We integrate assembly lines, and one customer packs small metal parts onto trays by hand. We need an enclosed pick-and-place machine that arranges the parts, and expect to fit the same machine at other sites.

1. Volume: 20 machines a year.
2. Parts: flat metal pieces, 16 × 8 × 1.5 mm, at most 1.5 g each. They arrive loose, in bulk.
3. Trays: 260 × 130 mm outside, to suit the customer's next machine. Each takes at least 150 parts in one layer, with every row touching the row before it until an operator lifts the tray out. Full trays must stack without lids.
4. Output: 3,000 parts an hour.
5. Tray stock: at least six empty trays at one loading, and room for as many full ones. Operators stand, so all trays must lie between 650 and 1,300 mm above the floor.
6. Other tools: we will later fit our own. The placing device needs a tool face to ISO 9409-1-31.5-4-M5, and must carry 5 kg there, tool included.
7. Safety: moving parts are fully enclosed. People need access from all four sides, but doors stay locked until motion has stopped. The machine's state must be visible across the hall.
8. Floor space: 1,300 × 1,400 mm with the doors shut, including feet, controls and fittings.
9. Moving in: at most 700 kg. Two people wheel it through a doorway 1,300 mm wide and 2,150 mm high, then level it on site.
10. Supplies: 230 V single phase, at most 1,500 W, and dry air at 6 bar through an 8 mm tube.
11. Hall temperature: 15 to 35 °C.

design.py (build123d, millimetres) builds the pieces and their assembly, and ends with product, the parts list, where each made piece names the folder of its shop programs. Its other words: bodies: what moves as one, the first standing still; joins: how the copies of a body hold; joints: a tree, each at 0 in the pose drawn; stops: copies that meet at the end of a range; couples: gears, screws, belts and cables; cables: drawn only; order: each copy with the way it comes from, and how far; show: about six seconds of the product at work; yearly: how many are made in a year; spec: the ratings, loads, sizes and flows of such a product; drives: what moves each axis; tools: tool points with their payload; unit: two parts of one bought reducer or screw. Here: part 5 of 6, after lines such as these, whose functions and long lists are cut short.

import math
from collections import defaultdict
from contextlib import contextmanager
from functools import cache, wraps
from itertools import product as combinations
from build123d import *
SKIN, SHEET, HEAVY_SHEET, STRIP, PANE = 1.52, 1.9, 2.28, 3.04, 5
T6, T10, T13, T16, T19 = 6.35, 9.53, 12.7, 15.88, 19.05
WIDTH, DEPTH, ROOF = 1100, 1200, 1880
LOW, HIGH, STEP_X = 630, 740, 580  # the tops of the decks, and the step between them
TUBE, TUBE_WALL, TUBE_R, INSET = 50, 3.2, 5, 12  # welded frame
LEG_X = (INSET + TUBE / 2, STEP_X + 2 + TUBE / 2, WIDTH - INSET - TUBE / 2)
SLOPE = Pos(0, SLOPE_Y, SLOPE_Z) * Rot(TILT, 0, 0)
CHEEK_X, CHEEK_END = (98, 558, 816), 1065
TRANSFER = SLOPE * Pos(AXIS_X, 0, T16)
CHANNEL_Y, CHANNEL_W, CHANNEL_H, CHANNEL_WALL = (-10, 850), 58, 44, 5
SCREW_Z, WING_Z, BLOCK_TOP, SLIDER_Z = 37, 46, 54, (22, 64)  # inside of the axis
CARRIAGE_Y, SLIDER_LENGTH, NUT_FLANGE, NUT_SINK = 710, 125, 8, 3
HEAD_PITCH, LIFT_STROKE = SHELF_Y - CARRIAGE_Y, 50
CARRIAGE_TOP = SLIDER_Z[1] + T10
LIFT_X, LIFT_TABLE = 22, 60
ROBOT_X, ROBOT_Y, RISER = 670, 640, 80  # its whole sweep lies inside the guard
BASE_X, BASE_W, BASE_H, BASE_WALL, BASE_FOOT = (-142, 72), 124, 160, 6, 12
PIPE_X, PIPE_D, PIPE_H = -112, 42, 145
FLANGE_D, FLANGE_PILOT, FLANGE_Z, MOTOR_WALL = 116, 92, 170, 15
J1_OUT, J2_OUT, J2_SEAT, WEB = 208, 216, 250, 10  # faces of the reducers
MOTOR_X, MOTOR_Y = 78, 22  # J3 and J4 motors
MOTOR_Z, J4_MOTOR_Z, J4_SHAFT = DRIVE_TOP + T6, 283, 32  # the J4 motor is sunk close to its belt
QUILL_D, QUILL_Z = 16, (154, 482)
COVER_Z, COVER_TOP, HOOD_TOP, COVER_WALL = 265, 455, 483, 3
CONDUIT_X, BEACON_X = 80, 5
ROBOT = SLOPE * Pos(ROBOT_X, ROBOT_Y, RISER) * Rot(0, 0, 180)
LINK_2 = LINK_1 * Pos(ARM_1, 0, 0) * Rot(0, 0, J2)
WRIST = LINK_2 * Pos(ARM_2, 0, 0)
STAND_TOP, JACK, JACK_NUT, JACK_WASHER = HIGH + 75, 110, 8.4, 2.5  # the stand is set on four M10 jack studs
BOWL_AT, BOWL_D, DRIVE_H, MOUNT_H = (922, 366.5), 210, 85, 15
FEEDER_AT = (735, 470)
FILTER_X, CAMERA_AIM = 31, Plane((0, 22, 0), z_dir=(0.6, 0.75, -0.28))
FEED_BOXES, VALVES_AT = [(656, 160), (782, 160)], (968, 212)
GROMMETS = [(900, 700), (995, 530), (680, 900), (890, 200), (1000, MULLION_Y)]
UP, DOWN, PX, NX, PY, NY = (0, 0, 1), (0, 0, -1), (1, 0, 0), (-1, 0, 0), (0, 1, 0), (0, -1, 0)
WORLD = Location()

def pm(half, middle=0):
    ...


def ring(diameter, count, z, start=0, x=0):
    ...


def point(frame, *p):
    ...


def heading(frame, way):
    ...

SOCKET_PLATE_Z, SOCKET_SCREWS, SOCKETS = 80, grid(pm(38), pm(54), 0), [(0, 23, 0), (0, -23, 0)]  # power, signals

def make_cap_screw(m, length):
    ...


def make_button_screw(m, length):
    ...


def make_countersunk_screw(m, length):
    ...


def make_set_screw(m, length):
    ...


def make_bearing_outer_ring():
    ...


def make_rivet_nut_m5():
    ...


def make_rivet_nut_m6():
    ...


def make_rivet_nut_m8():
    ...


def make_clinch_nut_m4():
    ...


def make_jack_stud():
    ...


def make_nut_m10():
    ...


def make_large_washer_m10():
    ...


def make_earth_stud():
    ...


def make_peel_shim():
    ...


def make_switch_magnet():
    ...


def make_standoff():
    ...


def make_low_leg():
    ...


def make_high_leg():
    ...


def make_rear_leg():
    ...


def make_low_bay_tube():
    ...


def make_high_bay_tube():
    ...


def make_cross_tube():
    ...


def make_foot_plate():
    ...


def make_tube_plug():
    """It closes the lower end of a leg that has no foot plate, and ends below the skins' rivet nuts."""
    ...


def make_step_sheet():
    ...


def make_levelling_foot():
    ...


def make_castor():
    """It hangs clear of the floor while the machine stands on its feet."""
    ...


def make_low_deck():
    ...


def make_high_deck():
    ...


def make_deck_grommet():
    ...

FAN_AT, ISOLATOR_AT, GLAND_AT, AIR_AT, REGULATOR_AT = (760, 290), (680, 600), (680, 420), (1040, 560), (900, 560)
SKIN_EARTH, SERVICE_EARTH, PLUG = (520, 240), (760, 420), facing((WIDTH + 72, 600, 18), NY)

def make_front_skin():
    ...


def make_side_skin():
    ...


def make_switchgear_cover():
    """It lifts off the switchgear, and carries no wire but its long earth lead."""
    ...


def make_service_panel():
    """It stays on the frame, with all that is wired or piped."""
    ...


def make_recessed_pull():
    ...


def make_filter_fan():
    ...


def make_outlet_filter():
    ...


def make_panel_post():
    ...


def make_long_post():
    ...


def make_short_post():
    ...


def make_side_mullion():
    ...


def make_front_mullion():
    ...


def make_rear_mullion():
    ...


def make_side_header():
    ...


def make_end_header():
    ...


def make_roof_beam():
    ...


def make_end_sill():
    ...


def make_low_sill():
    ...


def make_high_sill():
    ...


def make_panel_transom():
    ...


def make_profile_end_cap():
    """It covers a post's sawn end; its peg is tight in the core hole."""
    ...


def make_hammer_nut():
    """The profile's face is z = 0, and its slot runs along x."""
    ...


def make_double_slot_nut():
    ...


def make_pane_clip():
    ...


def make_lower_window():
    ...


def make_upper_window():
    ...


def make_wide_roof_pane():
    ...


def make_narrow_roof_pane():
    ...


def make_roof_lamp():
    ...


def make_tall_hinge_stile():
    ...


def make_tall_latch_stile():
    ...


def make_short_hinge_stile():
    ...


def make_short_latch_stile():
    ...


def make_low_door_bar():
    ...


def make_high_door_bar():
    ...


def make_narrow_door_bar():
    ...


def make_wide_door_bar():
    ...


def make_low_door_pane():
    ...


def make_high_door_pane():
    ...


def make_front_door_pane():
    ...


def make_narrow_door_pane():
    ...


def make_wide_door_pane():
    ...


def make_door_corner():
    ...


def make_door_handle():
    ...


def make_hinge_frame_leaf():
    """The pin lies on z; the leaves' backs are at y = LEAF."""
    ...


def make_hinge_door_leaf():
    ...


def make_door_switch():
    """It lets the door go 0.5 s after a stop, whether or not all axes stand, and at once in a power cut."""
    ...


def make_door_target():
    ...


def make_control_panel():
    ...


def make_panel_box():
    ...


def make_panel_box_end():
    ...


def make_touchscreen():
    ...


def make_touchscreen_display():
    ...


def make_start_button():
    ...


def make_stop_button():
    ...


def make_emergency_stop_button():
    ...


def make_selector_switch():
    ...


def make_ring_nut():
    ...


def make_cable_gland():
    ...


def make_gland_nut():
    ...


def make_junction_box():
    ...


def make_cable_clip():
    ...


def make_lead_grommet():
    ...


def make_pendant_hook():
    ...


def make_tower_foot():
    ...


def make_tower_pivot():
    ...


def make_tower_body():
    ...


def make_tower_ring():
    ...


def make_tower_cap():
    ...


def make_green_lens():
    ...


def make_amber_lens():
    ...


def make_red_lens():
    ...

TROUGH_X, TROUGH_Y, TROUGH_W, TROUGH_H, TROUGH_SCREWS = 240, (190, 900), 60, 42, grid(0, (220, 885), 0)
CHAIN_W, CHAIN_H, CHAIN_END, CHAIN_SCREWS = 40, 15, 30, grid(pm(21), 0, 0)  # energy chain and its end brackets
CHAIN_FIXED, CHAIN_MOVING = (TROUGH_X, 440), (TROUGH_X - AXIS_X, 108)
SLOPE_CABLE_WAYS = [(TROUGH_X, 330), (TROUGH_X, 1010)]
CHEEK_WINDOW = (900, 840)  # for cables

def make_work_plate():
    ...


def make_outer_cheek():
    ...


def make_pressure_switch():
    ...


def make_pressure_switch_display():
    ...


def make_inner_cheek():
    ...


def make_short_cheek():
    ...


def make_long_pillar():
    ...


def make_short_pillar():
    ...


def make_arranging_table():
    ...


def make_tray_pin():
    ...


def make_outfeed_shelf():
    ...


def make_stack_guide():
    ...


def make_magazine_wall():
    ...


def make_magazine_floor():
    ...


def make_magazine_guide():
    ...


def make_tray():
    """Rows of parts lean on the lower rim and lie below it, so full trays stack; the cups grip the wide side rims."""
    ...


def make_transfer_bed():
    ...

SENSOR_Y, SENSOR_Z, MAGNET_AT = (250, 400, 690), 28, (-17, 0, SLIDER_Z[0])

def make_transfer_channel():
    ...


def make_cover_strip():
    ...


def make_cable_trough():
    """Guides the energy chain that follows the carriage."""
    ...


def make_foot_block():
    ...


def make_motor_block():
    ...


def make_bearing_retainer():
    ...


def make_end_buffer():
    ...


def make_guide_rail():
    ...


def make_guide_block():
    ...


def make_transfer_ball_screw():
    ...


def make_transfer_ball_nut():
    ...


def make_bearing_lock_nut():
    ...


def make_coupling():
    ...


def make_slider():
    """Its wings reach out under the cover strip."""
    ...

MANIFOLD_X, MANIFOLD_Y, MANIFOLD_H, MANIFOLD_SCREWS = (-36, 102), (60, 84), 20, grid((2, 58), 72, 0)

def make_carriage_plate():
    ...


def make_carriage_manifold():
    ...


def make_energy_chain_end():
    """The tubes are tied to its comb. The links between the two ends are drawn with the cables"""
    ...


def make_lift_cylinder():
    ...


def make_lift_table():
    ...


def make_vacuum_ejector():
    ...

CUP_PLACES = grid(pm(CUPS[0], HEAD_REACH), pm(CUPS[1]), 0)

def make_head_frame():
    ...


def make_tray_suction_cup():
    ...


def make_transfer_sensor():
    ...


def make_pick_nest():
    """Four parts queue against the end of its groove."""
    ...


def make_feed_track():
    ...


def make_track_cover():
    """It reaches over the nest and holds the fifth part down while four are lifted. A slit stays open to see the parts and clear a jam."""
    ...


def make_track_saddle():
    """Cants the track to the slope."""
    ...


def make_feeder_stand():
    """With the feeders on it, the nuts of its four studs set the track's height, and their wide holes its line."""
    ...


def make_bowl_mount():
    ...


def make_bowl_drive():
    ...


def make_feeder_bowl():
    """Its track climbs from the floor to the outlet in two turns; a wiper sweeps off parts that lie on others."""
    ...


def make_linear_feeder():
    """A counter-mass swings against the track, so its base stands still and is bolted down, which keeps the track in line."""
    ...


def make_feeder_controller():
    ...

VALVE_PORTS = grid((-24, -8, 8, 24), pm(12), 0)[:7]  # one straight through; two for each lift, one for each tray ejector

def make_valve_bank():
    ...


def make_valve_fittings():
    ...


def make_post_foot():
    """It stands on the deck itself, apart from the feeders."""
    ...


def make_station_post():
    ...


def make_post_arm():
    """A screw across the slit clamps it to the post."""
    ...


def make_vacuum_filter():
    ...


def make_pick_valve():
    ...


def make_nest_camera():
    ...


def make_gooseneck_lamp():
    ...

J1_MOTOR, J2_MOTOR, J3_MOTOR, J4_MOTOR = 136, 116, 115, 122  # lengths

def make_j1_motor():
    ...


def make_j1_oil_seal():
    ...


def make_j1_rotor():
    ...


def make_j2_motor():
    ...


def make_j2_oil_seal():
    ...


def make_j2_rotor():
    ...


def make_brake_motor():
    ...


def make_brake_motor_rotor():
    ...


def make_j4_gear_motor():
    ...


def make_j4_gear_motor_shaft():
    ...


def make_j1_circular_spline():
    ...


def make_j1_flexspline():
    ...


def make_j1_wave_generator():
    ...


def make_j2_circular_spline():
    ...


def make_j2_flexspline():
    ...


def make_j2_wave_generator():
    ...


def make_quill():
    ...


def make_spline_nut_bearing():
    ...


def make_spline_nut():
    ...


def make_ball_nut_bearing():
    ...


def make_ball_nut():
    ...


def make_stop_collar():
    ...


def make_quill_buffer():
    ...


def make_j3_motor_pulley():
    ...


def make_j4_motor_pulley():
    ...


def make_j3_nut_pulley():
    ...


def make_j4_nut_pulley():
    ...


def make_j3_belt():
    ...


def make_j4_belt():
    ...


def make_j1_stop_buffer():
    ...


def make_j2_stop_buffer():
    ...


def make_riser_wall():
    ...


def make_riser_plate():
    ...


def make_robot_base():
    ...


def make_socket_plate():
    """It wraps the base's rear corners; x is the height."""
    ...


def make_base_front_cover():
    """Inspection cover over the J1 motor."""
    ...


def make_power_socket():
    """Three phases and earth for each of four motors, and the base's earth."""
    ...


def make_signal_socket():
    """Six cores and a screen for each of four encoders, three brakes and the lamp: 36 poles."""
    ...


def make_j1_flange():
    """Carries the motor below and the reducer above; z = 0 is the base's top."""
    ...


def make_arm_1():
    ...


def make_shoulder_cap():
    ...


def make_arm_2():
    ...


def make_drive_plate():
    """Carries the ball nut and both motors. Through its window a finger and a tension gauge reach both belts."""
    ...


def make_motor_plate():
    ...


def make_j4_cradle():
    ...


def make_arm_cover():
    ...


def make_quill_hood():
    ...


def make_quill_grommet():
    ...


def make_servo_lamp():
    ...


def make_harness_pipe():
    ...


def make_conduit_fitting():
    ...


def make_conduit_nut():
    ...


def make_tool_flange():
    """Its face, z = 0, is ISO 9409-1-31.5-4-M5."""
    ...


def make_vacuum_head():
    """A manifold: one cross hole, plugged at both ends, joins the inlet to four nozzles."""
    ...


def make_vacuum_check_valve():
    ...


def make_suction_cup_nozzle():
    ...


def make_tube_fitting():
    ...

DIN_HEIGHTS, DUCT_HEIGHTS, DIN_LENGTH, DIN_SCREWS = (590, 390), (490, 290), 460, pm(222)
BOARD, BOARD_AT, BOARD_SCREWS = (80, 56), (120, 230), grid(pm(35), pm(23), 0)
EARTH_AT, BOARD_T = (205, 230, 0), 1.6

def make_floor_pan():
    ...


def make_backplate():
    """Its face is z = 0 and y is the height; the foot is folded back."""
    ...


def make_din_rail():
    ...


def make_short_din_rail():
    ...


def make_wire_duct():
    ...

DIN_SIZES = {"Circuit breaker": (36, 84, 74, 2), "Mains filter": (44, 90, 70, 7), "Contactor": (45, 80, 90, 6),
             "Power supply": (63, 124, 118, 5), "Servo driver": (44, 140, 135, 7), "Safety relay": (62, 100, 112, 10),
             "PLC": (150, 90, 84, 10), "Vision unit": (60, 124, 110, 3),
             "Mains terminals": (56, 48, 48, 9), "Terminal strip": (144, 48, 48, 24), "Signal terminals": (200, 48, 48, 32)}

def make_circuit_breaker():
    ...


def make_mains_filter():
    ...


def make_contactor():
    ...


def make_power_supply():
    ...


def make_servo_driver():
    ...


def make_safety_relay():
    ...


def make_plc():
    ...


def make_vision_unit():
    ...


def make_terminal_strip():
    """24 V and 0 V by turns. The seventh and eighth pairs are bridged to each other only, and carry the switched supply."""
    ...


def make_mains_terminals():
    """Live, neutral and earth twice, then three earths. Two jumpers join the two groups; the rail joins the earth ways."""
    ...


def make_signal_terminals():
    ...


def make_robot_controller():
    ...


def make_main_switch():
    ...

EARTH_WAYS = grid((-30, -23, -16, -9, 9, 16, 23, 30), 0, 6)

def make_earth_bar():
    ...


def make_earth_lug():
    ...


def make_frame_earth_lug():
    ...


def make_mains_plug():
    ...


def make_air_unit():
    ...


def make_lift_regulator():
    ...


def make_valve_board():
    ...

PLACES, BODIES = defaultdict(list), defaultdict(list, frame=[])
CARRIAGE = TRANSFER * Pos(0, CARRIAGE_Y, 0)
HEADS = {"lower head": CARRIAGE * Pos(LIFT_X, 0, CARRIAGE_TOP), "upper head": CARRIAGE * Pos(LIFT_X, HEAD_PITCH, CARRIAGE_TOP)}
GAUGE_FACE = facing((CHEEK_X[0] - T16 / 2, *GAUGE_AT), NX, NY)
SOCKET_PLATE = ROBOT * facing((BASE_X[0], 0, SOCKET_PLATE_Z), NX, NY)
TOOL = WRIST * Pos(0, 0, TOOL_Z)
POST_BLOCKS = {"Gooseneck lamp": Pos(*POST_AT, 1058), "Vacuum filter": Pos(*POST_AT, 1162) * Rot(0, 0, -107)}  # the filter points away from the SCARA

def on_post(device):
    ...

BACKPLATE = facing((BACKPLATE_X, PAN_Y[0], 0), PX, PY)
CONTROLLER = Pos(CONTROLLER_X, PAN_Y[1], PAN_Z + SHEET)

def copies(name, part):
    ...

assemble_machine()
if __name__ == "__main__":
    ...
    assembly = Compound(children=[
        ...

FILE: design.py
        *copies("Bearing outer ring", make_bearing_outer_ring()),  # Bearing outer ring
        *copies("Rivet nut M5", make_rivet_nut_m5()),  # Rivet nut M5
        *copies("Rivet nut M6", make_rivet_nut_m6()),  # Rivet nut M6
        *copies("Rivet nut M8", make_rivet_nut_m8()),  # Rivet nut M8
        *copies("Clinch nut M4", make_clinch_nut_m4()),  # Clinch nut M4
        *copies("Jack stud", make_jack_stud()),  # Jack stud
        *copies("Nut M10", make_nut_m10()),  # Nut M10
        *copies("Large washer M10", make_large_washer_m10()),  # Large washer M10
        *copies("Earth stud", make_earth_stud()),  # Earth stud
        *copies("Peel shim", make_peel_shim()),  # Peel shim
        *copies("Switch magnet", make_switch_magnet()),  # Switch magnet
        *copies("Standoff", make_standoff()),  # Standoff
        *copies("Low leg", make_low_leg()),  # Low leg
        *copies("High leg", make_high_leg()),  # High leg
        *copies("Rear leg", make_rear_leg()),  # Rear leg
        *copies("Low bay tube", make_low_bay_tube()),  # Low bay tube
        *copies("High bay tube", make_high_bay_tube()),  # High bay tube
        *copies("Cross tube", make_cross_tube()),  # Cross tube
        *copies("Foot plate", make_foot_plate()),  # Foot plate
        *copies("Tube plug", make_tube_plug()),  # Tube plug
        *copies("Step sheet", make_step_sheet()),  # Step sheet
        *copies("Levelling foot", make_levelling_foot()),  # Levelling foot
        *copies("Castor", make_castor()),  # Castor
        *copies("Low deck", make_low_deck()),  # Low deck
        *copies("High deck", make_high_deck()),  # High deck
        *copies("Deck grommet", make_deck_grommet()),  # Deck grommet
        *copies("Front skin", make_front_skin()),  # Front skin
        *copies("Side skin", make_side_skin()),  # Side skin
        *copies("Switchgear cover", make_switchgear_cover()),  # Switchgear cover
        *copies("Service panel", make_service_panel()),  # Service panel
        *copies("Recessed pull", make_recessed_pull()),  # Recessed pull
        *copies("Filter fan", make_filter_fan()),  # Filter fan
        *copies("Outlet filter", make_outlet_filter()),  # Outlet filter
        *copies("Panel post", make_panel_post()),  # Panel post
        *copies("Long post", make_long_post()),  # Long post
        *copies("Short post", make_short_post()),  # Short post
        *copies("Side mullion", make_side_mullion()),  # Side mullion
        *copies("Front mullion", make_front_mullion()),  # Front mullion
        *copies("Rear mullion", make_rear_mullion()),  # Rear mullion
        *copies("Side header", make_side_header()),  # Side header
        *copies("End header", make_end_header()),  # End header
        *copies("Roof beam", make_roof_beam()),  # Roof beam
        *copies("End sill", make_end_sill()),  # End sill
        *copies("Low sill", make_low_sill()),  # Low sill
        *copies("High sill", make_high_sill()),  # High sill
        *copies("Panel transom", make_panel_transom()),  # Panel transom
        *copies("Profile end cap", make_profile_end_cap()),  # Profile end cap
        *copies("Hammer nut", make_hammer_nut()),  # Hammer nut
        *copies("Double slot nut", make_double_slot_nut()),  # Double slot nut
        *copies("Pane clip", make_pane_clip()),  # Pane clip
        *copies("Lower window", make_lower_window()),  # Lower window
        *copies("Upper window", make_upper_window()),  # Upper window
        *copies("Wide roof pane", make_wide_roof_pane()),  # Wide roof pane
        *copies("Narrow roof pane", make_narrow_roof_pane()),  # Narrow roof pane
        *copies("Roof lamp", make_roof_lamp()),  # Roof lamp
        *copies("Tall hinge stile", make_tall_hinge_stile()),  # Tall hinge stile
        *copies("Tall latch stile", make_tall_latch_stile()),  # Tall latch stile
        *copies("Short hinge stile", make_short_hinge_stile()),  # Short hinge stile
        *copies("Short latch stile", make_short_latch_stile()),  # Short latch stile
        *copies("Low door bar", make_low_door_bar()),  # Low door bar
        *copies("High door bar", make_high_door_bar()),  # High door bar
        *copies("Narrow door bar", make_narrow_door_bar()),  # Narrow door bar
        *copies("Wide door bar", make_wide_door_bar()),  # Wide door bar
        *copies("Low door pane", make_low_door_pane()),  # Low door pane
        *copies("High door pane", make_high_door_pane()),  # High door pane
        *copies("Front door pane", make_front_door_pane()),  # Front door pane
        *copies("Narrow door pane", make_narrow_door_pane()),  # Narrow door pane
        *copies("Wide door pane", make_wide_door_pane()),  # Wide door pane
        *copies("Door corner", make_door_corner()),  # Door corner
        *copies("Door handle", make_door_handle()),  # Door handle
        *copies("Hinge frame leaf", make_hinge_frame_leaf()),  # Hinge frame leaf
        *copies("Hinge door leaf", make_hinge_door_leaf()),  # Hinge door leaf
        *copies("Door switch", make_door_switch()),  # Door switch
        *copies("Door target", make_door_target()),  # Door target
        *copies("Control panel", make_control_panel()),  # Control panel
        *copies("Panel box", make_panel_box()),  # Panel box
        *copies("Panel box end", make_panel_box_end()),  # Panel box end
        *copies("Touchscreen", make_touchscreen()),  # Touchscreen
        *copies("Touchscreen display", make_touchscreen_display()),  # Touchscreen display
        *copies("Start button", make_start_button()),  # Start button
        *copies("Stop button", make_stop_button()),  # Stop button
        *copies("Emergency stop button", make_emergency_stop_button()),  # Emergency stop button
        *copies("Selector switch", make_selector_switch()),  # Selector switch
        *copies("Ring nut", make_ring_nut()),  # Ring nut
        *copies("Cable gland", make_cable_gland()),  # Cable gland
        *copies("Gland nut", make_gland_nut()),  # Gland nut
        *copies("Junction box", make_junction_box()),  # Junction box
        *copies("Cable clip", make_cable_clip()),  # Cable clip
        *copies("Lead grommet", make_lead_grommet()),  # Lead grommet
        *copies("Pendant hook", make_pendant_hook()),  # Pendant hook
        *copies("Tower foot", make_tower_foot()),  # Tower foot
        *copies("Tower pivot", make_tower_pivot()),  # Tower pivot
        *copies("Tower body", make_tower_body()),  # Tower body
        *copies("Tower ring", make_tower_ring()),  # Tower ring
        *copies("Tower cap", make_tower_cap()),  # Tower cap
        *copies("Green lens", make_green_lens()),  # Green lens
        *copies("Amber lens", make_amber_lens()),  # Amber lens
        *copies("Red lens", make_red_lens()),  # Red lens
        *copies("Work plate", make_work_plate()),  # Work plate
        *copies("Outer cheek", make_outer_cheek()),  # Outer cheek
        *copies("Pressure switch", make_pressure_switch()),  # Pressure switch
        *copies("Pressure switch display", make_pressure_switch_display()),  # Pressure switch display
        *copies("Inner cheek", make_inner_cheek()),  # Inner cheek
        *copies("Short cheek", make_short_cheek()),  # Short cheek
        *copies("Long pillar", make_long_pillar()),  # Long pillar
        *copies("Short pillar", make_short_pillar()),  # Short pillar
        *copies("Arranging table", make_arranging_table()),  # Arranging table
        *copies("Tray pin", make_tray_pin()),  # Tray pin
        *copies("Outfeed shelf", make_outfeed_shelf()),  # Outfeed shelf
        *copies("Stack guide", make_stack_guide()),  # Stack guide
        *copies("Magazine wall", make_magazine_wall()),  # Magazine wall
        *copies("Magazine floor", make_magazine_floor()),  # Magazine floor
        *copies("Magazine guide", make_magazine_guide()),  # Magazine guide
        *copies("Tray", make_tray()),  # Tray
        *copies("Transfer bed", make_transfer_bed()),  # Transfer bed
        *copies("Transfer channel", make_transfer_channel()),  # Transfer channel
        *copies("Cover strip", make_cover_strip()),  # Cover strip
        *copies("Cable trough", make_cable_trough()),  # Cable trough
        *copies("Foot block", make_foot_block()),  # Foot block
        *copies("Motor block", make_motor_block()),  # Motor block
        *copies("Bearing retainer", make_bearing_retainer()),  # Bearing retainer
        *copies("End buffer", make_end_buffer()),  # End buffer
        *copies("Guide rail", make_guide_rail()),  # Guide rail
        *copies("Guide block", make_guide_block()),  # Guide block
        *copies("Transfer ball screw", make_transfer_ball_screw()),  # Transfer ball screw
        *copies("Transfer ball nut", make_transfer_ball_nut()),  # Transfer ball nut
        *copies("Bearing lock nut", make_bearing_lock_nut()),  # Bearing lock nut
        *copies("Coupling", make_coupling()),  # Coupling
        *copies("Slider", make_slider()),  # Slider
        *copies("Carriage plate", make_carriage_plate()),  # Carriage plate
        *copies("Carriage manifold", make_carriage_manifold()),  # Carriage manifold
        *copies("Energy chain end", make_energy_chain_end()),  # Energy chain end
        *copies("Lift cylinder", make_lift_cylinder()),  # Lift cylinder
        *copies("Lift table", make_lift_table()),  # Lift table
        *copies("Vacuum ejector", make_vacuum_ejector()),  # Vacuum ejector
        *copies("Head frame", make_head_frame()),  # Head frame
        *copies("Tray suction cup", make_tray_suction_cup()),  # Tray suction cup
        *copies("Transfer sensor", make_transfer_sensor()),  # Transfer sensor
        *copies("Pick nest", make_pick_nest()),  # Pick nest
        *copies("Feed track", make_feed_track()),  # Feed track
        *copies("Track cover", make_track_cover()),  # Track cover
        *copies("Track saddle", make_track_saddle()),  # Track saddle
        *copies("Feeder stand", make_feeder_stand()),  # Feeder stand
        *copies("Bowl mount", make_bowl_mount()),  # Bowl mount
        *copies("Bowl drive", make_bowl_drive()),  # Bowl drive
        *copies("Feeder bowl", make_feeder_bowl()),  # Feeder bowl
        *copies("Linear feeder", make_linear_feeder()),  # Linear feeder
        *copies("Feeder controller", make_feeder_controller()),  # Feeder controller
        *copies("Valve bank", make_valve_bank()),  # Valve bank
        *copies("Valve fittings", make_valve_fittings()),  # Valve fittings
        *copies("Post foot", make_post_foot()),  # Post foot
        *copies("Station post", make_station_post()),  # Station post
        *copies("Post arm", make_post_arm()),  # Post arm
        *copies("Vacuum filter", make_vacuum_filter()),  # Vacuum filter
        *copies("Pick valve", make_pick_valve()),  # Pick valve
        *copies("Nest camera", make_nest_camera()),  # Nest camera
        *copies("Gooseneck lamp", make_gooseneck_lamp()),  # Gooseneck lamp
        *copies("J1 motor", make_j1_motor()),  # J1 motor
        *copies("J1 oil seal", make_j1_oil_seal()),  # J1 oil seal
        *copies("J1 rotor", make_j1_rotor()),  # J1 rotor
        *copies("J2 motor", make_j2_motor()),  # J2 motor
        *copies("J2 oil seal", make_j2_oil_seal()),  # J2 oil seal
        *copies("J2 rotor", make_j2_rotor()),  # J2 rotor
        *copies("Brake motor", make_brake_motor()),  # Brake motor
        *copies("Brake motor rotor", make_brake_motor_rotor()),  # Brake motor rotor
        *copies("J4 gear motor", make_j4_gear_motor()),  # J4 gear motor
        *copies("J4 gear motor shaft", make_j4_gear_motor_shaft()),  # J4 gear motor shaft
        *copies("J1 circular spline", make_j1_circular_spline()),  # J1 circular spline
        *copies("J1 flexspline", make_j1_flexspline()),  # J1 flexspline
        *copies("J1 wave generator", make_j1_wave_generator()),  # J1 wave generator
        *copies("J2 circular spline", make_j2_circular_spline()),  # J2 circular spline
        *copies("J2 flexspline", make_j2_flexspline()),  # J2 flexspline
        *copies("J2 wave generator", make_j2_wave_generator()),  # J2 wave generator
        *copies("Quill", make_quill()),  # Quill
        *copies("Spline nut bearing", make_spline_nut_bearing()),  # Spline nut bearing
        *copies("Spline nut", make_spline_nut()),  # Spline nut
        *copies("Ball nut bearing", make_ball_nut_bearing()),  # Ball nut bearing
        *copies("Ball nut", make_ball_nut()),  # Ball nut
        *copies("Stop collar", make_stop_collar()),  # Stop collar
        *copies("Quill buffer", make_quill_buffer()),  # Quill buffer

        *copies("J3 motor pulley", make_j3_motor_pulley()),  # J3 motor pulley
        *copies("J4 motor pulley", make_j4_motor_pulley()),  # J4 motor pulley
        *copies("J3 nut pulley", make_j3_nut_pulley()),  # J3 nut pulley
        *copies("J4 nut pulley", make_j4_nut_pulley()),  # J4 nut pulley
        *copies("J3 belt", make_j3_belt()),  # J3 belt
        *copies("J4 belt", make_j4_belt()),  # J4 belt
        *copies("J1 stop buffer", make_j1_stop_buffer()),  # J1 stop buffer
        *copies("J2 stop buffer", make_j2_stop_buffer()),  # J2 stop buffer
        *copies("Riser wall", make_riser_wall()),  # Riser wall
        *copies("Riser plate", make_riser_plate()),  # Riser plate
        *copies("Robot base", make_robot_base()),  # Robot base
        *copies("Socket plate", make_socket_plate()),  # Socket plate
        *copies("Base front cover", make_base_front_cover()),  # Base front cover
        *copies("Power socket", make_power_socket()),  # Power socket
        *copies("Signal socket", make_signal_socket()),  # Signal socket
        *copies("J1 flange", make_j1_flange()),  # J1 flange
        *copies("Arm 1", make_arm_1()),  # Arm 1
        *copies("Shoulder cap", make_shoulder_cap()),  # Shoulder cap
        *copies("Arm 2", make_arm_2()),  # Arm 2
        *copies("Drive plate", make_drive_plate()),  # Drive plate
        *copies("Motor plate", make_motor_plate()),  # Motor plate
        *copies("J4 cradle", make_j4_cradle()),  # J4 cradle
        *copies("Arm cover", make_arm_cover()),  # Arm cover
        *copies("Quill hood", make_quill_hood()),  # Quill hood
        *copies("Quill grommet", make_quill_grommet()),  # Quill grommet
        *copies("Servo lamp", make_servo_lamp()),  # Servo lamp
        *copies("Harness pipe", make_harness_pipe()),  # Harness pipe
        *copies("Conduit fitting", make_conduit_fitting()),  # Conduit fitting
        *copies("Conduit nut", make_conduit_nut()),  # Conduit nut
        *copies("Tool flange", make_tool_flange()),  # Tool flange
        *copies("Vacuum head", make_vacuum_head()),  # Vacuum head
        *copies("Vacuum check valve", make_vacuum_check_valve()),  # Vacuum check valve
        *copies("Suction cup nozzle", make_suction_cup_nozzle()),  # Suction cup nozzle
        *copies("Tube fitting", make_tube_fitting()),  # Tube fitting
        *copies("Floor pan", make_floor_pan()),  # Floor pan
        *copies("Backplate", make_backplate()),  # Backplate
        *copies("DIN rail", make_din_rail()),  # DIN rail
        *copies("Short DIN rail", make_short_din_rail()),  # Short DIN rail
        *copies("Wire duct", make_wire_duct()),  # Wire duct
        *copies("Circuit breaker", make_circuit_breaker()),  # Circuit breaker
        *copies("Mains filter", make_mains_filter()),  # Mains filter
        *copies("Contactor", make_contactor()),  # Contactor
        *copies("Power supply", make_power_supply()),  # Power supply
        *copies("Servo driver", make_servo_driver()),  # Servo driver
        *copies("Safety relay", make_safety_relay()),  # Safety relay
        *copies("PLC", make_plc()),  # PLC
        *copies("Vision unit", make_vision_unit()),  # Vision unit
        *copies("Terminal strip", make_terminal_strip()),  # Terminal strip
        *copies("Mains terminals", make_mains_terminals()),  # Mains terminals
        *copies("Signal terminals", make_signal_terminals()),  # Signal terminals
        *copies("Robot controller", make_robot_controller()),  # Robot controller
        *copies("Main switch", make_main_switch()),  # Main switch
        *copies("Earth bar", make_earth_bar()),  # Earth bar
        *copies("Earth lug", make_earth_lug()),  # Earth lug
        *copies("Frame earth lug", make_frame_earth_lug()),  # Frame earth lug
        *copies("Mains plug", make_mains_plug()),  # Mains plug
        *copies("Air unit", make_air_unit()),  # Air unit
        *copies("Lift regulator", make_lift_regulator()),  # Lift regulator
        *copies("Valve board", make_valve_board()),  # Valve board
        *copies("Button screw M3x6", make_button_screw(3, 6)),  # Button screw M3x6
        *copies("Button screw M4x8", make_button_screw(4, 8)),  # Button screw M4x8
        *copies("Button screw M4x8 with thread lock", make_button_screw(4, 8)),  # Button screw M4x8 with thread lock
        *copies("Button screw M4x10", make_button_screw(4, 10)),  # Button screw M4x10
        *copies("Button screw M4x10 with thread lock", make_button_screw(4, 10)),  # Button screw M4x10 with thread lock
        *copies("Button screw M4x12", make_button_screw(4, 12)),  # Button screw M4x12
        *copies("Button screw M4x16 with thread lock", make_button_screw(4, 16)),  # Button screw M4x16 with thread lock
        *copies("Button screw M5x12", make_button_screw(5, 12)),  # Button screw M5x12
        *copies("Button screw M5x20", make_button_screw(5, 20)),  # Button screw M5x20
        *copies("Button screw M6x16", make_button_screw(6, 16)),  # Button screw M6x16
        *copies("Button screw M8x20", make_button_screw(8, 20)),  # Button screw M8x20
        *copies("Cap screw M3x12", make_cap_screw(3, 12)),  # Cap screw M3x12
        *copies("Cap screw M3x30", make_cap_screw(3, 30)),  # Cap screw M3x30
        *copies("Cap screw M4x10", make_cap_screw(4, 10)),  # Cap screw M4x10
        *copies("Cap screw M4x12", make_cap_screw(4, 12)),  # Cap screw M4x12
        *copies("Cap screw M4x12 with thread lock", make_cap_screw(4, 12)),  # Cap screw M4x12 with thread lock
        *copies("Cap screw M4x16", make_cap_screw(4, 16)),  # Cap screw M4x16
        *copies("Cap screw M4x16 with thread lock", make_cap_screw(4, 16)),  # Cap screw M4x16 with thread lock
        *copies("Cap screw M4x20", make_cap_screw(4, 20)),  # Cap screw M4x20
        *copies("Cap screw M4x25", make_cap_screw(4, 25)),  # Cap screw M4x25
        *copies("Cap screw M4x35", make_cap_screw(4, 35)),  # Cap screw M4x35
        *copies("Cap screw M5x16", make_cap_screw(5, 16)),  # Cap screw M5x16
        *copies("Cap screw M5x20", make_cap_screw(5, 20)),  # Cap screw M5x20
        *copies("Cap screw M5x25", make_cap_screw(5, 25)),  # Cap screw M5x25
        *copies("Cap screw M5x30", make_cap_screw(5, 30)),  # Cap screw M5x30
        *copies("Cap screw M6x20", make_cap_screw(6, 20)),  # Cap screw M6x20
        *copies("Cap screw M6x20 with thread lock", make_cap_screw(6, 20)),  # Cap screw M6x20 with thread lock
        *copies("Cap screw M6x30", make_cap_screw(6, 30)),  # Cap screw M6x30
        *copies("Cap screw M6x40", make_cap_screw(6, 40)),  # Cap screw M6x40
        *copies("Cap screw M8x16", make_cap_screw(8, 16)),  # Cap screw M8x16
        *copies("Cap screw M8x30", make_cap_screw(8, 30)),  # Cap screw M8x30
        *copies("Cap screw M8x35", make_cap_screw(8, 35)),  # Cap screw M8x35
        *copies("Cap screw M12x25", make_cap_screw(12, 25)),  # Cap screw M12x25
        *copies("Countersunk screw M3x10", make_countersunk_screw(3, 10)),  # Countersunk screw M3x10
        *copies("Countersunk screw M5x16", make_countersunk_screw(5, 16)),  # Countersunk screw M5x16
        *copies("Countersunk screw M5x25", make_countersunk_screw(5, 25)),  # Countersunk screw M5x25
        *copies("Countersunk screw M6x20", make_countersunk_screw(6, 20)),  # Countersunk screw M6x20
        *copies("Countersunk screw M8x35", make_countersunk_screw(8, 35)),  # Countersunk screw M8x35
        *copies("Set screw M5x6 with thread lock", make_set_screw(5, 6)),  # Set screw M5x6 with thread lock
        *copies("Set screw M5x12 with thread lock", make_set_screw(5, 12)),  # Set screw M5x12 with thread lock
        *copies("Set screw M6x6", make_set_screw(6, 6)),  # Set screw M6x6
        *copies("Set screw M6x8 with thread lock", make_set_screw(6, 8)),  # Set screw M6x8 with thread lock
    ])


# ------------------------------------------------------------------ cables and tubes

CABLES = []


def via(frame, at, way, body="frame"):
    return [body, list(point(frame, *at)), list(Vector(heading(frame, way)).normalized())]


def at(x, y, z, way):
    return via(WORLD, (x, y, z), way)


def cable(d, *through, finish="black rubber"):
    CABLES.append({"d": d, "finish": finish, "through": list(through)})


def terminal(copy, pole, upper, way=UP, proud=0):
    """The floor of a terminal's mouth; a thick cable's sheath ends so far before it."""
    name, _, number = copy.rpartition("-")
    width, height, depth, poles = DIN_SIZES[name]
    return via(PLACES[name][int(number) - 1], (width * ((pole + 0.5) / poles - 0.5), height * (0.38 if upper else -0.38), depth - 22 + proud), way)


def jumper_slot(copy, pole, row):
    """In the face of a terminal strip, between its two rows of mouths."""
    name, _, number = copy.rpartition("-")
    width, _, depth, poles = DIN_SIZES[name]
    return Vector(point(PLACES[name][int(number) - 1], width * ((pole + 0.5) / poles - 0.5), row, depth))


def through_deck(k, dx=0, dy=0, way=UP):
    return [at(GROMMETS[k][0] + dx, GROMMETS[k][1] + dy, z, way) for z in (HIGH - 30, HIGH + 5)[::way[2]]]


MAINS, EARTH, LOW_VOLTS = ("brown", "blue"), ("yellow",), ("red", "black")
POWER_WIRE, CONTROL_WIRE = 3, 2.2  # over the insulation: 1.5 and 0.75 mm2
TOP, BOTTOM = True, False  # a module's two rows of terminals
JUMPER_ROWS = pm(3)  # live, neutral
BREAKER, FILTER, SUPPLY, DRIVER, RELAY, PLC, VISION = (f"{name}-1" for name in (
    "Circuit breaker", "Mains filter", "Power supply", "Servo driver", "Safety relay", "PLC", "Vision unit"))
K1, K2, X230, X24, SIGNALS = "Contactor-1", "Contactor-2", "Mains terminals-1", "Terminal strip-1", "Signal terminals-1"


def in_duct(duct, runs):
    """Wires between the modules on the two sides of a duct. A run is (module, first pole, module, first pole, diameter, colours)."""
    def end(copy, pole):
        above = terminal(copy, pole, TOP)[1][2] > duct
        return point(BACKPLATE.inverse(), *terminal(copy, pole, not above)[1]), -1 if above else 1
    wires = [(end(first, pole + k), end(second, other + k), d, colour)
             for first, pole, second, other, d, colours in runs for k, colour in enumerate(colours)]
    for n, (((x0, y0, z0), s0), ((x1, y1, z1), s1), d, colour) in enumerate(wires):
        lane, layer, run = duct + 3.5 * (n % 8) - 12, 14 + 4 * (n // 8), math.copysign(1, x1 - x0)
        way = [((x0, y0, z0), UP), ((x0, (y0 + lane) / 2, max(z0, 40) + 28), (0, s0, 0)), ((x0, lane, 44), DOWN), (((x0 + x1) / 2, lane, layer), (run, 0, 0)),
               ((x1, lane, 44), UP), ((x1, (y1 + lane) / 2, max(z1, 40) + 28), (0, -s1, 0)), ((x1, y1, z1), DOWN)]
        cable(d, *[via(BACKPLATE, *p) for p in way], finish=f"{colour} plastic")


def wire_switchgear():
    live, grey = LOW_VOLTS[:1], ("grey",)
    in_duct(DUCT_HEIGHTS[0], [
        # 230 V: to the supply, and through both contactors to the drives
        (BREAKER, 0, FILTER, 4, POWER_WIRE, MAINS), (FILTER, 0, SUPPLY, 2, POWER_WIRE, MAINS), (FILTER, 2, K2, 0, POWER_WIRE, MAINS),
        (K1, 0, X230, 3, POWER_WIRE, MAINS), (X230, 0, DRIVER, 0, POWER_WIRE, MAINS + EARTH),
        (X230, 5, SUPPLY, 4, POWER_WIRE, EARTH), (X230, 6, FILTER, 6, POWER_WIRE, EARTH), (X230, 7, X24, 23, POWER_WIRE, EARTH),
        # 24 V that stays on
        (SUPPLY, 0, X24, 0, POWER_WIRE, LOW_VOLTS), (X24, 2, PLC, 8, CONTROL_WIRE, LOW_VOLTS), (X24, 4, VISION, 0, CONTROL_WIRE, LOW_VOLTS),
        (X24, 6, RELAY, 8, CONTROL_WIRE, LOW_VOLTS), (X24, 8, DRIVER, 3, CONTROL_WIRE, LOW_VOLTS),
        # 24 V for the valves, through the third pole of both contactors, and its return to 0 V
        (X24, 10, K2, 2, CONTROL_WIRE, live), (K1, 2, X24, 12, CONTROL_WIRE, live), (X24, 15, X24, 11, CONTROL_WIRE, LOW_VOLTS[1:]),
        # Safety relay: a pair to each coil, the mirror contacts' loop, the driver's safe stop, and its state to the PLC
        (RELAY, 2, K1, 4, CONTROL_WIRE, LOW_VOLTS), (RELAY, 0, K2, 4, CONTROL_WIRE, LOW_VOLTS),
        (RELAY, 4, K2, 3, CONTROL_WIRE, live), (K1, 3, RELAY, 5, CONTROL_WIRE, live), (RELAY, 6, DRIVER, 6, 5, grey), (RELAY, 7, PLC, 6, 5, grey),
        (PLC, 7, DRIVER, 5, 5, grey), (VISION, 2, PLC, 1, 5, ("green",))])
    for k, colour in enumerate(MAINS + 2 * live):  # the contactors' poles in series
        first, second = terminal(K1, k, TOP), terminal(K2, k, TOP, DOWN)
        bow = (Vector(first[1]) + Vector(second[1])) / 2 + Vector(25, 0, 4 * k)
        cable(POWER_WIRE, first, at(*bow, PY), second, finish=f"{colour} plastic")
    for k, colour in enumerate(MAINS):  # jumpers from the switched supply and the feeders' ways to those of robot controller and servo driver
        first, second = (jumper_slot(X230, pole + k, JUMPER_ROWS[k]) for pole in (3, 0))
        cable(POWER_WIRE, at(*first, PX), at(*(first + second) / 2 + Vector(12, 0, 0), NY), at(*second, NX), finish=f"{colour} plastic")
    in_duct(DUCT_HEIGHTS[1], [
        (PLC, 5, SIGNALS, 0, 5, grey), (PLC, 6, SIGNALS, 6, 5, grey),  # three buttons; three tiers and the buzzer
        (X24, 20, SIGNALS, 12, CONTROL_WIRE, LOW_VOLTS),  # screen, lamps and door switches
        (RELAY, 0, SIGNALS, 22, CONTROL_WIRE, 4 * LOW_VOLTS)])  # two stop channels, reset, door locks


def wire_cabinet():
    skin = WIDTH - INSET + SKIN
    # The mains cord's live and neutral go to the isolator, and on in a sheath to the breaker
    fork = at(skin - 60, *GLAND_AT, NX)
    cable(10, via(PLUG, (0, 0, 0), DOWN), at(PLUG.position.X, GLAND_AT[0], 110, UP), at(PLUG.position.X, GLAND_AT[0], GLAND_AT[1] - 60, UP),
          at(skin + 24, *GLAND_AT, NX), fork, at(skin - 150, GLAND_AT[0], (GLAND_AT[1] + ISOLATOR_AT[1]) / 2, UP),
          at(skin - 60, ISOLATOR_AT[0], ISOLATOR_AT[1] - 4.5, PX))
    cable(8, at(skin - 60, ISOLATOR_AT[0], ISOLATOR_AT[1] + 5, NX), at(880, 590, 640, (-1, -1, 0)), terminal(BREAKER, 0.5, TOP, DOWN, 4))
    # Earth bar: the cord's own earth core, mains terminals, frame, and each skin, with slack to stand it aside
    front, near, far, service, cover = (via(lug, (0, 11, 4), UP) for lug in PLACES["Earth lug"][1:])
    round_the_leg = [at(LEG_X[1], 660, 240, PX), at(720, 600, 240, NY)]
    earths = [[terminal(X230, 8, TOP), via(BACKPLATE, (-30, 590, 150), NY), via(BACKPLATE, (160, 280, 150), NY)],
              [near, at(400, 200, 215, PY), at(480, 560, 225, PY), *round_the_leg],
              [front, at(200, 400, 215, PX), at(440, 600, 225, (1, 1, 0)), *round_the_leg],
              [far, at(400, 1000, 215, NY), at(500, 740, 225, NY), *round_the_leg],
              [cover, at(1000, 400, 205, NY), at(900, 180, 205, NX), at(800, 400, 205, PY)],
              [service, at(1000, 660, 380, (-1, -1, -0.5))],
              [fork, at(900, 620, 340, (-1, -0.5, -0.6))],
              [via(PLACES["Frame earth lug"][0], (0, 11, 4), UP), via(BACKPLATE, (370, 620, 70), (-0.5, -1, 0)), via(BACKPLATE, (240, 300, 70), NY)]]
    for way, clamp in zip(earths, EARTH_WAYS):
        cable(POWER_WIRE, *way, via(BACKPLATE * Pos(*EARTH_AT), clamp, DOWN), finish="yellow plastic")
    # Robot controller: drive power, control supply, safe stop and signals; then its power and signal cables to the robot's base
    cable(8, terminal(X230, 1, TOP, UP, 4), at(830, 330, 590, (1, 1, -0.3)), at(960, 600, 420, PY), via(CONTROLLER, (200, -62, 85), PY),
          via(CONTROLLER, (162, -18, 75), NX))
    for (copy, pole), y in zip(((X24, 16), (RELAY, 9), (PLC, 8)), (-6, 6, 18)):
        start = terminal(copy, pole, BOTTOM)
        cable(5, start, at(790, start[1][1], start[1][2], PX), at(960, 600, 390 + y, PY), via(CONTROLLER, (202, y - 45, 95 + y), PY),
              via(CONTROLLER, (162, y, 75), NX), finish="grey plastic")
    for (x, y, _), side in zip(SOCKETS, (1, -1)):
        cable(14, via(CONTROLLER, (162, 12 * side, 165), PX), via(CONTROLLER, (225, 12 * side, 235), UP), *through_deck(0, 8 * side),
              via(SOCKET_PLATE, (x + 45, y - 55, 102 + 8 * side), (-0.5, 1, 0)), via(SOCKET_PLATE, (x, y, 42 + SHEET), DOWN))
    # Valve board: switched supply (JST VH, 2 poles), PLC outputs (XH, 5 poles) and coils (XH, 2 poles)
    board, valves = BACKPLATE * Pos(*BOARD_AT, 8 - HEAVY_SHEET + BOARD_T), Pos(*VALVES_AT, HIGH)
    for start, x in ((terminal(X24, 12, BOTTOM), -23), (terminal(PLC, 9, BOTTOM), 7)):
        cable(5, start, at(730, start[1][1], 328, DOWN), via(board, (x - 10, 35, 85), NY), via(board, (x, -19, 0), DOWN), finish="grey plastic")
    for k in range(4):
        cable(5, via(board, (12 * k - 13, 19, 0), UP), at(861 + 6 * k, 300, 480, UP), *through_deck(3, 6 * k - 9, -13), via(valves, (-35, -25, 80 - 15 * k), PX))
    # The fan runs always; the dump valve hangs on the switched 24 V, and lets the air out when that drops
    cable(5, terminal(X24, 18, BOTTOM), at(900, 620, 320, (0.5, 1, 0)), at(skin - 58, FAN_AT[0] - 52, FAN_AT[1] + 52, PX), finish="grey plastic")
    cable(5, terminal(X24, 14, BOTTOM), at(860, 640, 500, PY), at(960, 980, 530, PY), at(skin - 24, AIR_AT[0], AIR_AT[1] - 7, PX), finish="grey plastic")
    # Air: 5 bar to the valves, and 1 bar by the lift regulator
    cable(8, at(skin - 24, AIR_AT[0] + 4, AIR_AT[1] + 2, NX), at(960, 800, 610, NY), at(915, 330, 610, NY), *through_deck(3, 0, 13),
          via(valves, (-35, 12, 50), PX), finish="blue plastic")
    cable(6, at(skin - 24, AIR_AT[0] - 5, AIR_AT[1] + 2, NX), at(skin - 80, (AIR_AT[0] + REGULATOR_AT[0]) / 2, AIR_AT[1], NY),
          at(skin - 24, REGULATOR_AT[0] + 5, REGULATOR_AT[1], PX), finish="blue plastic")
    cable(6, at(skin - 24, REGULATOR_AT[0] - 5, REGULATOR_AT[1], NX), at(975, 790, 570, NY), at(925, 330, 600, NY), *through_deck(3, 10, 13),
          via(valves, (-35, 8, 32), PX), finish="blue plastic")


def wire_robot():
    arm, lower, upper = "arm 2", BASE_H + PIPE_H + 38, COVER_TOP + 38
    loop = [((176, -2, 590), (0.35, 0.05, 1)), ((193, 35, 720), (-0.1, 0.6, 1)), ((125, 113, 762), (-1, 0.8, -0.2))]
    above = SLOPE * Pos(ROBOT_X, ROBOT_Y)

    def over_the_top(dx=0, dz=0, dy=0):
        return [via(above, (x + dx, y + dy, z + dz), way) for (x, y, z), way in loop]
    # The conduit. Its loop sways with the arm
    cable(24, via(ROBOT, (PIPE_X, 0, lower), UP), *over_the_top(), via(LINK_2, (CONDUIT_X, 0, upper), DOWN, arm))
    # Inside it: a 6 mm power lead and a 5 mm screened encoder and brake lead for each of J2, J3 and J4, round the lamp's lead
    power, signal = (Vector(x, y, SHEET - 16) for x, y, _ in SOCKETS)
    j2, j3, j4 = J2_SEAT + MOTOR_WALL + J2_MOTOR, MOTOR_Z + J3_MOTOR, J4_MOTOR_Z + J4_MOTOR
    leads = [(6, power, [((MOTOR_X + 7, MOTOR_Y - 10, j3), DOWN)]), (5, signal, [((MOTOR_X, MOTOR_Y - 8, j3), DOWN)]),
             (6, power, [((42, -2, 412), (-1, -0.2, -0.3)), ((-4, -12, j2), DOWN)]), (5, signal, [((44, -9, 412), (-1, -0.2, -0.3)), ((4, -19, j2), DOWN)]),
             (6, power, [((MOTOR_X, 8 - MOTOR_Y, j4), DOWN)]), (5, signal, [((MOTOR_X + 7, 10 - MOTOR_Y, j4), DOWN)]),
             (3, signal, [((56, 5, 418), (-1, 0.1, -0.4)), ((22, 6, 410), NX), ((BEACON_X, 3, COVER_TOP - 28), UP)])]
    for (dx, dy, _), (d, socket, tail) in zip(ring(11.2, 6, 0, 30) + [(0, 0, 0)], leads):
        cable(d, via(SOCKET_PLATE, socket + Vector(dy, dx), DOWN), *[via(ROBOT, (PIPE_X + x - dx, -dy, z), UP) for x, z in ((6, 128), (0, BASE_H), (0, lower))],
              *over_the_top(dx, dy=dy), *[via(LINK_2, (CONDUIT_X + dx, dy, z), DOWN, arm) for z in (upper, COVER_TOP - 13)],
              *[via(LINK_2, *p, arm) for p in tail])
    # J1's two leads, and the base's earth
    for d, socket, up in ((6, power, 12.5), (5, signal, 5.5)):
        z = FLANGE_Z - MOTOR_WALL - J1_MOTOR + up
        cable(d, via(SOCKET_PLATE, socket - Vector(10, 0), DOWN), via(ROBOT, (-60, 40, z + 8), (1, 0.4, -0.4)), via(ROBOT, (-19, 49, z), PX), via(ROBOT, (0, 30, z), NY))
    cable(POWER_WIRE, via(SOCKET_PLATE, power + Vector(10, 0), DOWN), via(SOCKET_PLATE, (20, 6, -32), (0.5, -1, 0)),
          via(PLACES["Earth lug"][0], (0, 11, 4), DOWN), finish="yellow plastic")
    # Vacuum: valves, ejector, filter, then along the conduit and down the quill. Its ties to the conduit are left off
    valves, ejector, strainer = Pos(*VALVES_AT, HIGH), on_post("Pick valve"), POST_BLOCKS["Vacuum filter"]
    cable(6, via(valves, (-24, -12, 106), UP), via(valves, (-24, -12, 122), UP), at(820, 215, 985, (-1, 0, 0.5)), via(ejector, (-28, 15, 8), PX))
    cable(4, via(ejector, (16, 42, 8), PY), via(ejector, (20, 66, 40), UP), via(strainer, (FILTER_X, 18, -55), NY))
    cable(5, via(ejector, (-14, 15, 62), UP), via(ejector, (-36, 15, 84), NX), via(ejector, (-58, 15, 30), DOWN), at(800, 240, 860, (1, 0, -0.3)),
          *through_deck(3, -12, 0, DOWN), at(850, 230, 450, DOWN), terminal(PLC, 0, BOTTOM, DOWN))
    # The last tie is at the conduit's crown; the free loop from there to the hood pays out the quill's whole stroke
    cable(4, via(strainer, (FILTER_X, 0, 84), UP), via(above, (95, -65, 450), (0.4, 1, 0.3)), *over_the_top(15, 14),
          via(above, (10, 135, 760), (-1, 0.15, -0.4)), via(WRIST, (70, 10, 630), (1, 0, -0.45), arm),
          via(WRIST, (120, 0, 580), DOWN, arm), via(WRIST, (60, 0, 540), NX, arm),
          via(WRIST, (0, 0, HOOD_TOP + 15), DOWN, arm), via(WRIST, (0, 0, QUILL_Z[1] - 20), DOWN, "quill"), via(TOOL, (0, 0, 8), DOWN, "quill"))


def wire_stations():
    window = (CHEEK_X[1], *CHEEK_WINDOW)
    motor_way, loop_way = SLOPE_CABLE_WAYS[1], SLOPE_CABLE_WAYS[0]
    # Transfer motor: power lead, and encoder and brake lead. Then the line of its three switches
    for d, pole, side in ((6, 5, 4), (5, 1, -4)):
        cable(d, terminal(DRIVER, pole, TOP, UP, 4), at(830 + side, 300, 645, PY), at(820 + side, 600, 620, PY), *through_deck(2, side, 13),
              at(window[0], window[1] + 25, window[2] + side, NX), *[via(SLOPE, (motor_way[0], motor_way[1] + side, z), UP) for z in (-30, 60)],
              via(TRANSFER, (40, 985 + side, 105 + side), (-1, -0.6, 0)), via(TRANSFER, (-side, 956, SCREW_Z + 20), DOWN))
    x = -CHANNEL_W / 2 - 4
    for a, b in zip(SENSOR_Y, SENSOR_Y[1:]):
        cable(5, via(TRANSFER, (x, a + 14, SENSOR_Z), PY), via(TRANSFER, (x, b - 14, SENSOR_Z), PY))
    cable(5, via(TRANSFER, (x, SENSOR_Y[-1] + 14, SENSOR_Z), PY), via(TRANSFER, (x, 960, 15), PY), via(SLOPE, (200, motor_way[1], 25), PX),
          via(SLOPE, (motor_way[0] - 10, motor_way[1], -5), DOWN), via(SLOPE, (motor_way[0] - 10, motor_way[1], -30), DOWN),
          at(window[0], window[1] + 15, window[2], PX), *through_deck(2, 12, 0, DOWN), at(800, 600, 480, NY), terminal(PLC, 7, BOTTOM, DOWN))
    # Pressure switch: its lead to the PLC, and its tube from the air unit
    for d, side, tail in ((5, 2.5, [at(780, 600, 470, NY), terminal(PLC, 3, BOTTOM, DOWN)]),
                          (4, -2.5, [at(900, AIR_AT[0], 590, PX), at(WIDTH - INSET + SKIN - 24, AIR_AT[0], AIR_AT[1] + 8, PX)])):
        cable(d, *[via(GAUGE_FACE, (0, side, z), DOWN) for z in (0, -30)],
              at(window[0], window[1], window[2] - 20 + side, PX), *through_deck(2, -14, 2 + side, DOWN), *tail)
    # Six tubes from the valves and the switches' cable run in one sleeve to the trough, and side by side in the energy chain to the manifold
    valves, carriage = Pos(*VALVES_AT, HIGH), CARRIAGE * Pos(0, 0, CARRIAGE_TOP)
    mouth, under_deck = Vector(70, 0, 118), at(840, 720, 600, (-1, 1, 0))
    for x, y, _ in VALVE_PORTS[1:]:
        end = mouth + Vector(-x / 8, y / 4)
        cable(4, via(valves, (x, y, 106), UP), via(valves, (x, y, 119), UP), via(valves, ((x + end.X) / 2, y / 2, 146 - x / 6), PX), via(valves, end, DOWN))
    cable(5, terminal(PLC, 4, BOTTOM), at(890, 600, 560, PY), under_deck)
    inside = CHAIN_H / 2 + 1.25
    low, high, bend = SKIN + inside, T16 + SLIDER_Z[1] - inside, CARRIAGE_Y + CHAIN_MOVING[1] + CHAIN_END / 2 + 7
    fan = CHAIN_FIXED[1] - 60
    cable(14, via(valves, mouth, DOWN), at(1040, 290, HIGH + 30, PY), at(1038, 470, HIGH + 50, PY), *through_deck(1, 0, -6, DOWN), under_deck,
          *through_deck(2, 0, -10), at(window[0], window[1] - 20, window[2], NX), at(TROUGH_X + 110, 520, 690, NY), at(TROUGH_X + 50, 400, 690, NX),
          via(SLOPE, (loop_way[0], loop_way[1] - 10, -22), (0, 0.4, 1)), via(SLOPE, (TROUGH_X, 362, 16), PY), via(SLOPE, (TROUGH_X, fan, 16), PY))

    def chain(dx):
        """Its bend rolls at half the carriage's speed"""
        x = TROUGH_X + dx
        return [*[via(SLOPE, (x, y, low), PY) for y in (CHAIN_FIXED[1] - CHAIN_END / 2, bend)], via(SLOPE, (x, bend + (high - low) / 2, (high + low) / 2), UP),
                *[via(SLOPE, (x, y, high), NY, "carriage") for y in (bend, CARRIAGE_Y + CHAIN_MOVING[1] - CHAIN_END / 2)]]
    for dx in pm(CHAIN_H / 2 + 0.5):
        cable(CHAIN_H, *chain(dx), finish="black plastic")  # the chain's links
    for k, (dx, dz, _) in enumerate(sorted(ring(9, 6, 0) + [(0, 0, 0)]), -3):
        cable(4 if k else 5, via(SLOPE, (TROUGH_X + dx, fan, 16 + dz), PY), *chain(4.4 * k),
              via(carriage, (CHAIN_MOVING[0] + 4.4 * k, sum(MANIFOLD_Y) / 2 - 2, 0), UP, "carriage"))

    def on_carriage(d, *way):
        cable(d, *[via(carriage, *p, "carriage") for p in way])
    port, middle = LIFT_X - 6, sum(MANIFOLD_Y) / 2
    on_carriage(4, ((-20, MANIFOLD_Y[0], 10), NY), ((-20, -40, 20), NY), ((-2, -58, 20), PX), ((port, -37, 20), PY))
    on_carriage(4, ((-30, middle, MANIFOLD_H), UP), ((-30, 20, 92), NY), ((-24, -40, 92), NY), ((-4, -60, 92), PX), ((port, -37, 92), PY))
    on_carriage(4, ((port, MANIFOLD_Y[1], 10), PY), ((port, HEAD_PITCH - 37, 20), PY))
    on_carriage(4, ((port, middle, MANIFOLD_H), UP), ((port, HEAD_PITCH - 37, 92), PY))
    # Tray heads: air to the ejector, leads of its switch and of the cylinder's, and vacuum to the four cups
    for (head, place), way, y in zip(HEADS.items(), (-1, 1), (0, HEAD_PITCH)):
        for d, x, face in ((4, -6, 24), (5, -16, 24), (5, LIFT_X + 4, 25)):
            on_carriage(d, ((x, middle + 5 * way, MANIFOLD_H), UP), ((x, y - face * way, 58), (0, way, 0)))
        barb = LIFT_TABLE - T10 + 17
        for x, y, _ in CUP_PLACES:
            side = math.copysign(1, y)
            cable(4, via(place, (-32 - x / 60, 18 * side, 69), UP, "carriage"), via(place, (0, 40 * side, 112), PX, "carriage"),
                  via(place, (x - 50, y - 12 * side, barb + 12), PX, head), via(place, (x - 14, y, barb + 14), PX, head), via(place, (x, y, barb), DOWN, head))
    # Feeders and their controllers
    back = FEED_BOXES[0][1] + 67
    cable(6, at(705, back, HIGH + 50, PY), at(705, 246, HIGH + 75, UP), at(720, 300, STAND_TOP + 24, PY), at(FEEDER_AT[0], FEEDER_AT[1] - 28, STAND_TOP + 14, PY))
    cable(6, at(790, back, HIGH + 50, PY), at(790, 246, HIGH + 75, UP), at(790, 300, STAND_TOP + 40, PY), at(BOWL_AT[0] - 84, BOWL_AT[1], STAND_TOP + 45, PX))
    cable(8, at(FEED_BOXES[0][0] + 30, back, HIGH + 20, PY), at(720, 262, HIGH + 20, PX), at(FEED_BOXES[1][0] - 28, back, HIGH + 20, NY))
    cable(8, terminal(X230, 4, TOP, UP, 4), at(840, 260, 630, (1, -1, 0.3)), *through_deck(3), at(FEED_BOXES[1][0] + 62, GROMMETS[3][1], HIGH + 45, NX))
    cable(5, terminal(PLC, 2, BOTTOM), at(860, 240, 560, UP), *through_deck(3, 12, 2), at(FEED_BOXES[1][0] + 62, GROMMETS[3][1] + 2, HIGH + 62, NX))
    cable(5, terminal(PLC, 2, TOP), at(850, 215, 570, UP), *through_deck(3, -11, 11),
          *[at(x, back + 23, HIGH + 36, NX) for x in (850, 695)], at(FEED_BOXES[0][0] + 16, back, HIGH + 36, NY))
    # Camera and spot lamp
    for start, bend, dx, end in (
            (via(on_post("Nest camera"), (16, 8, 0), PX), at(560, 285, 985, (1, 0.3, -0.5)), -12, terminal(VISION, 1, BOTTOM, DOWN)),
            (via(POST_BLOCKS["Gooseneck lamp"], (20, 17, 0), PY), at(606, 300, 1020, DOWN), 12, terminal(X24, 22, BOTTOM, DOWN))):
        cable(5, start, bend, at(680, 360, STAND_TOP + 50, (1, 0.3, -0.3)), at(815, 435, STAND_TOP + 10, (0.3, 1, 0)), at(900, 520, STAND_TOP + 8, PX),
              *through_deck(1, dx, 8, DOWN), at(900, 400, 430, (-0.5, -0.3, -1)), end)
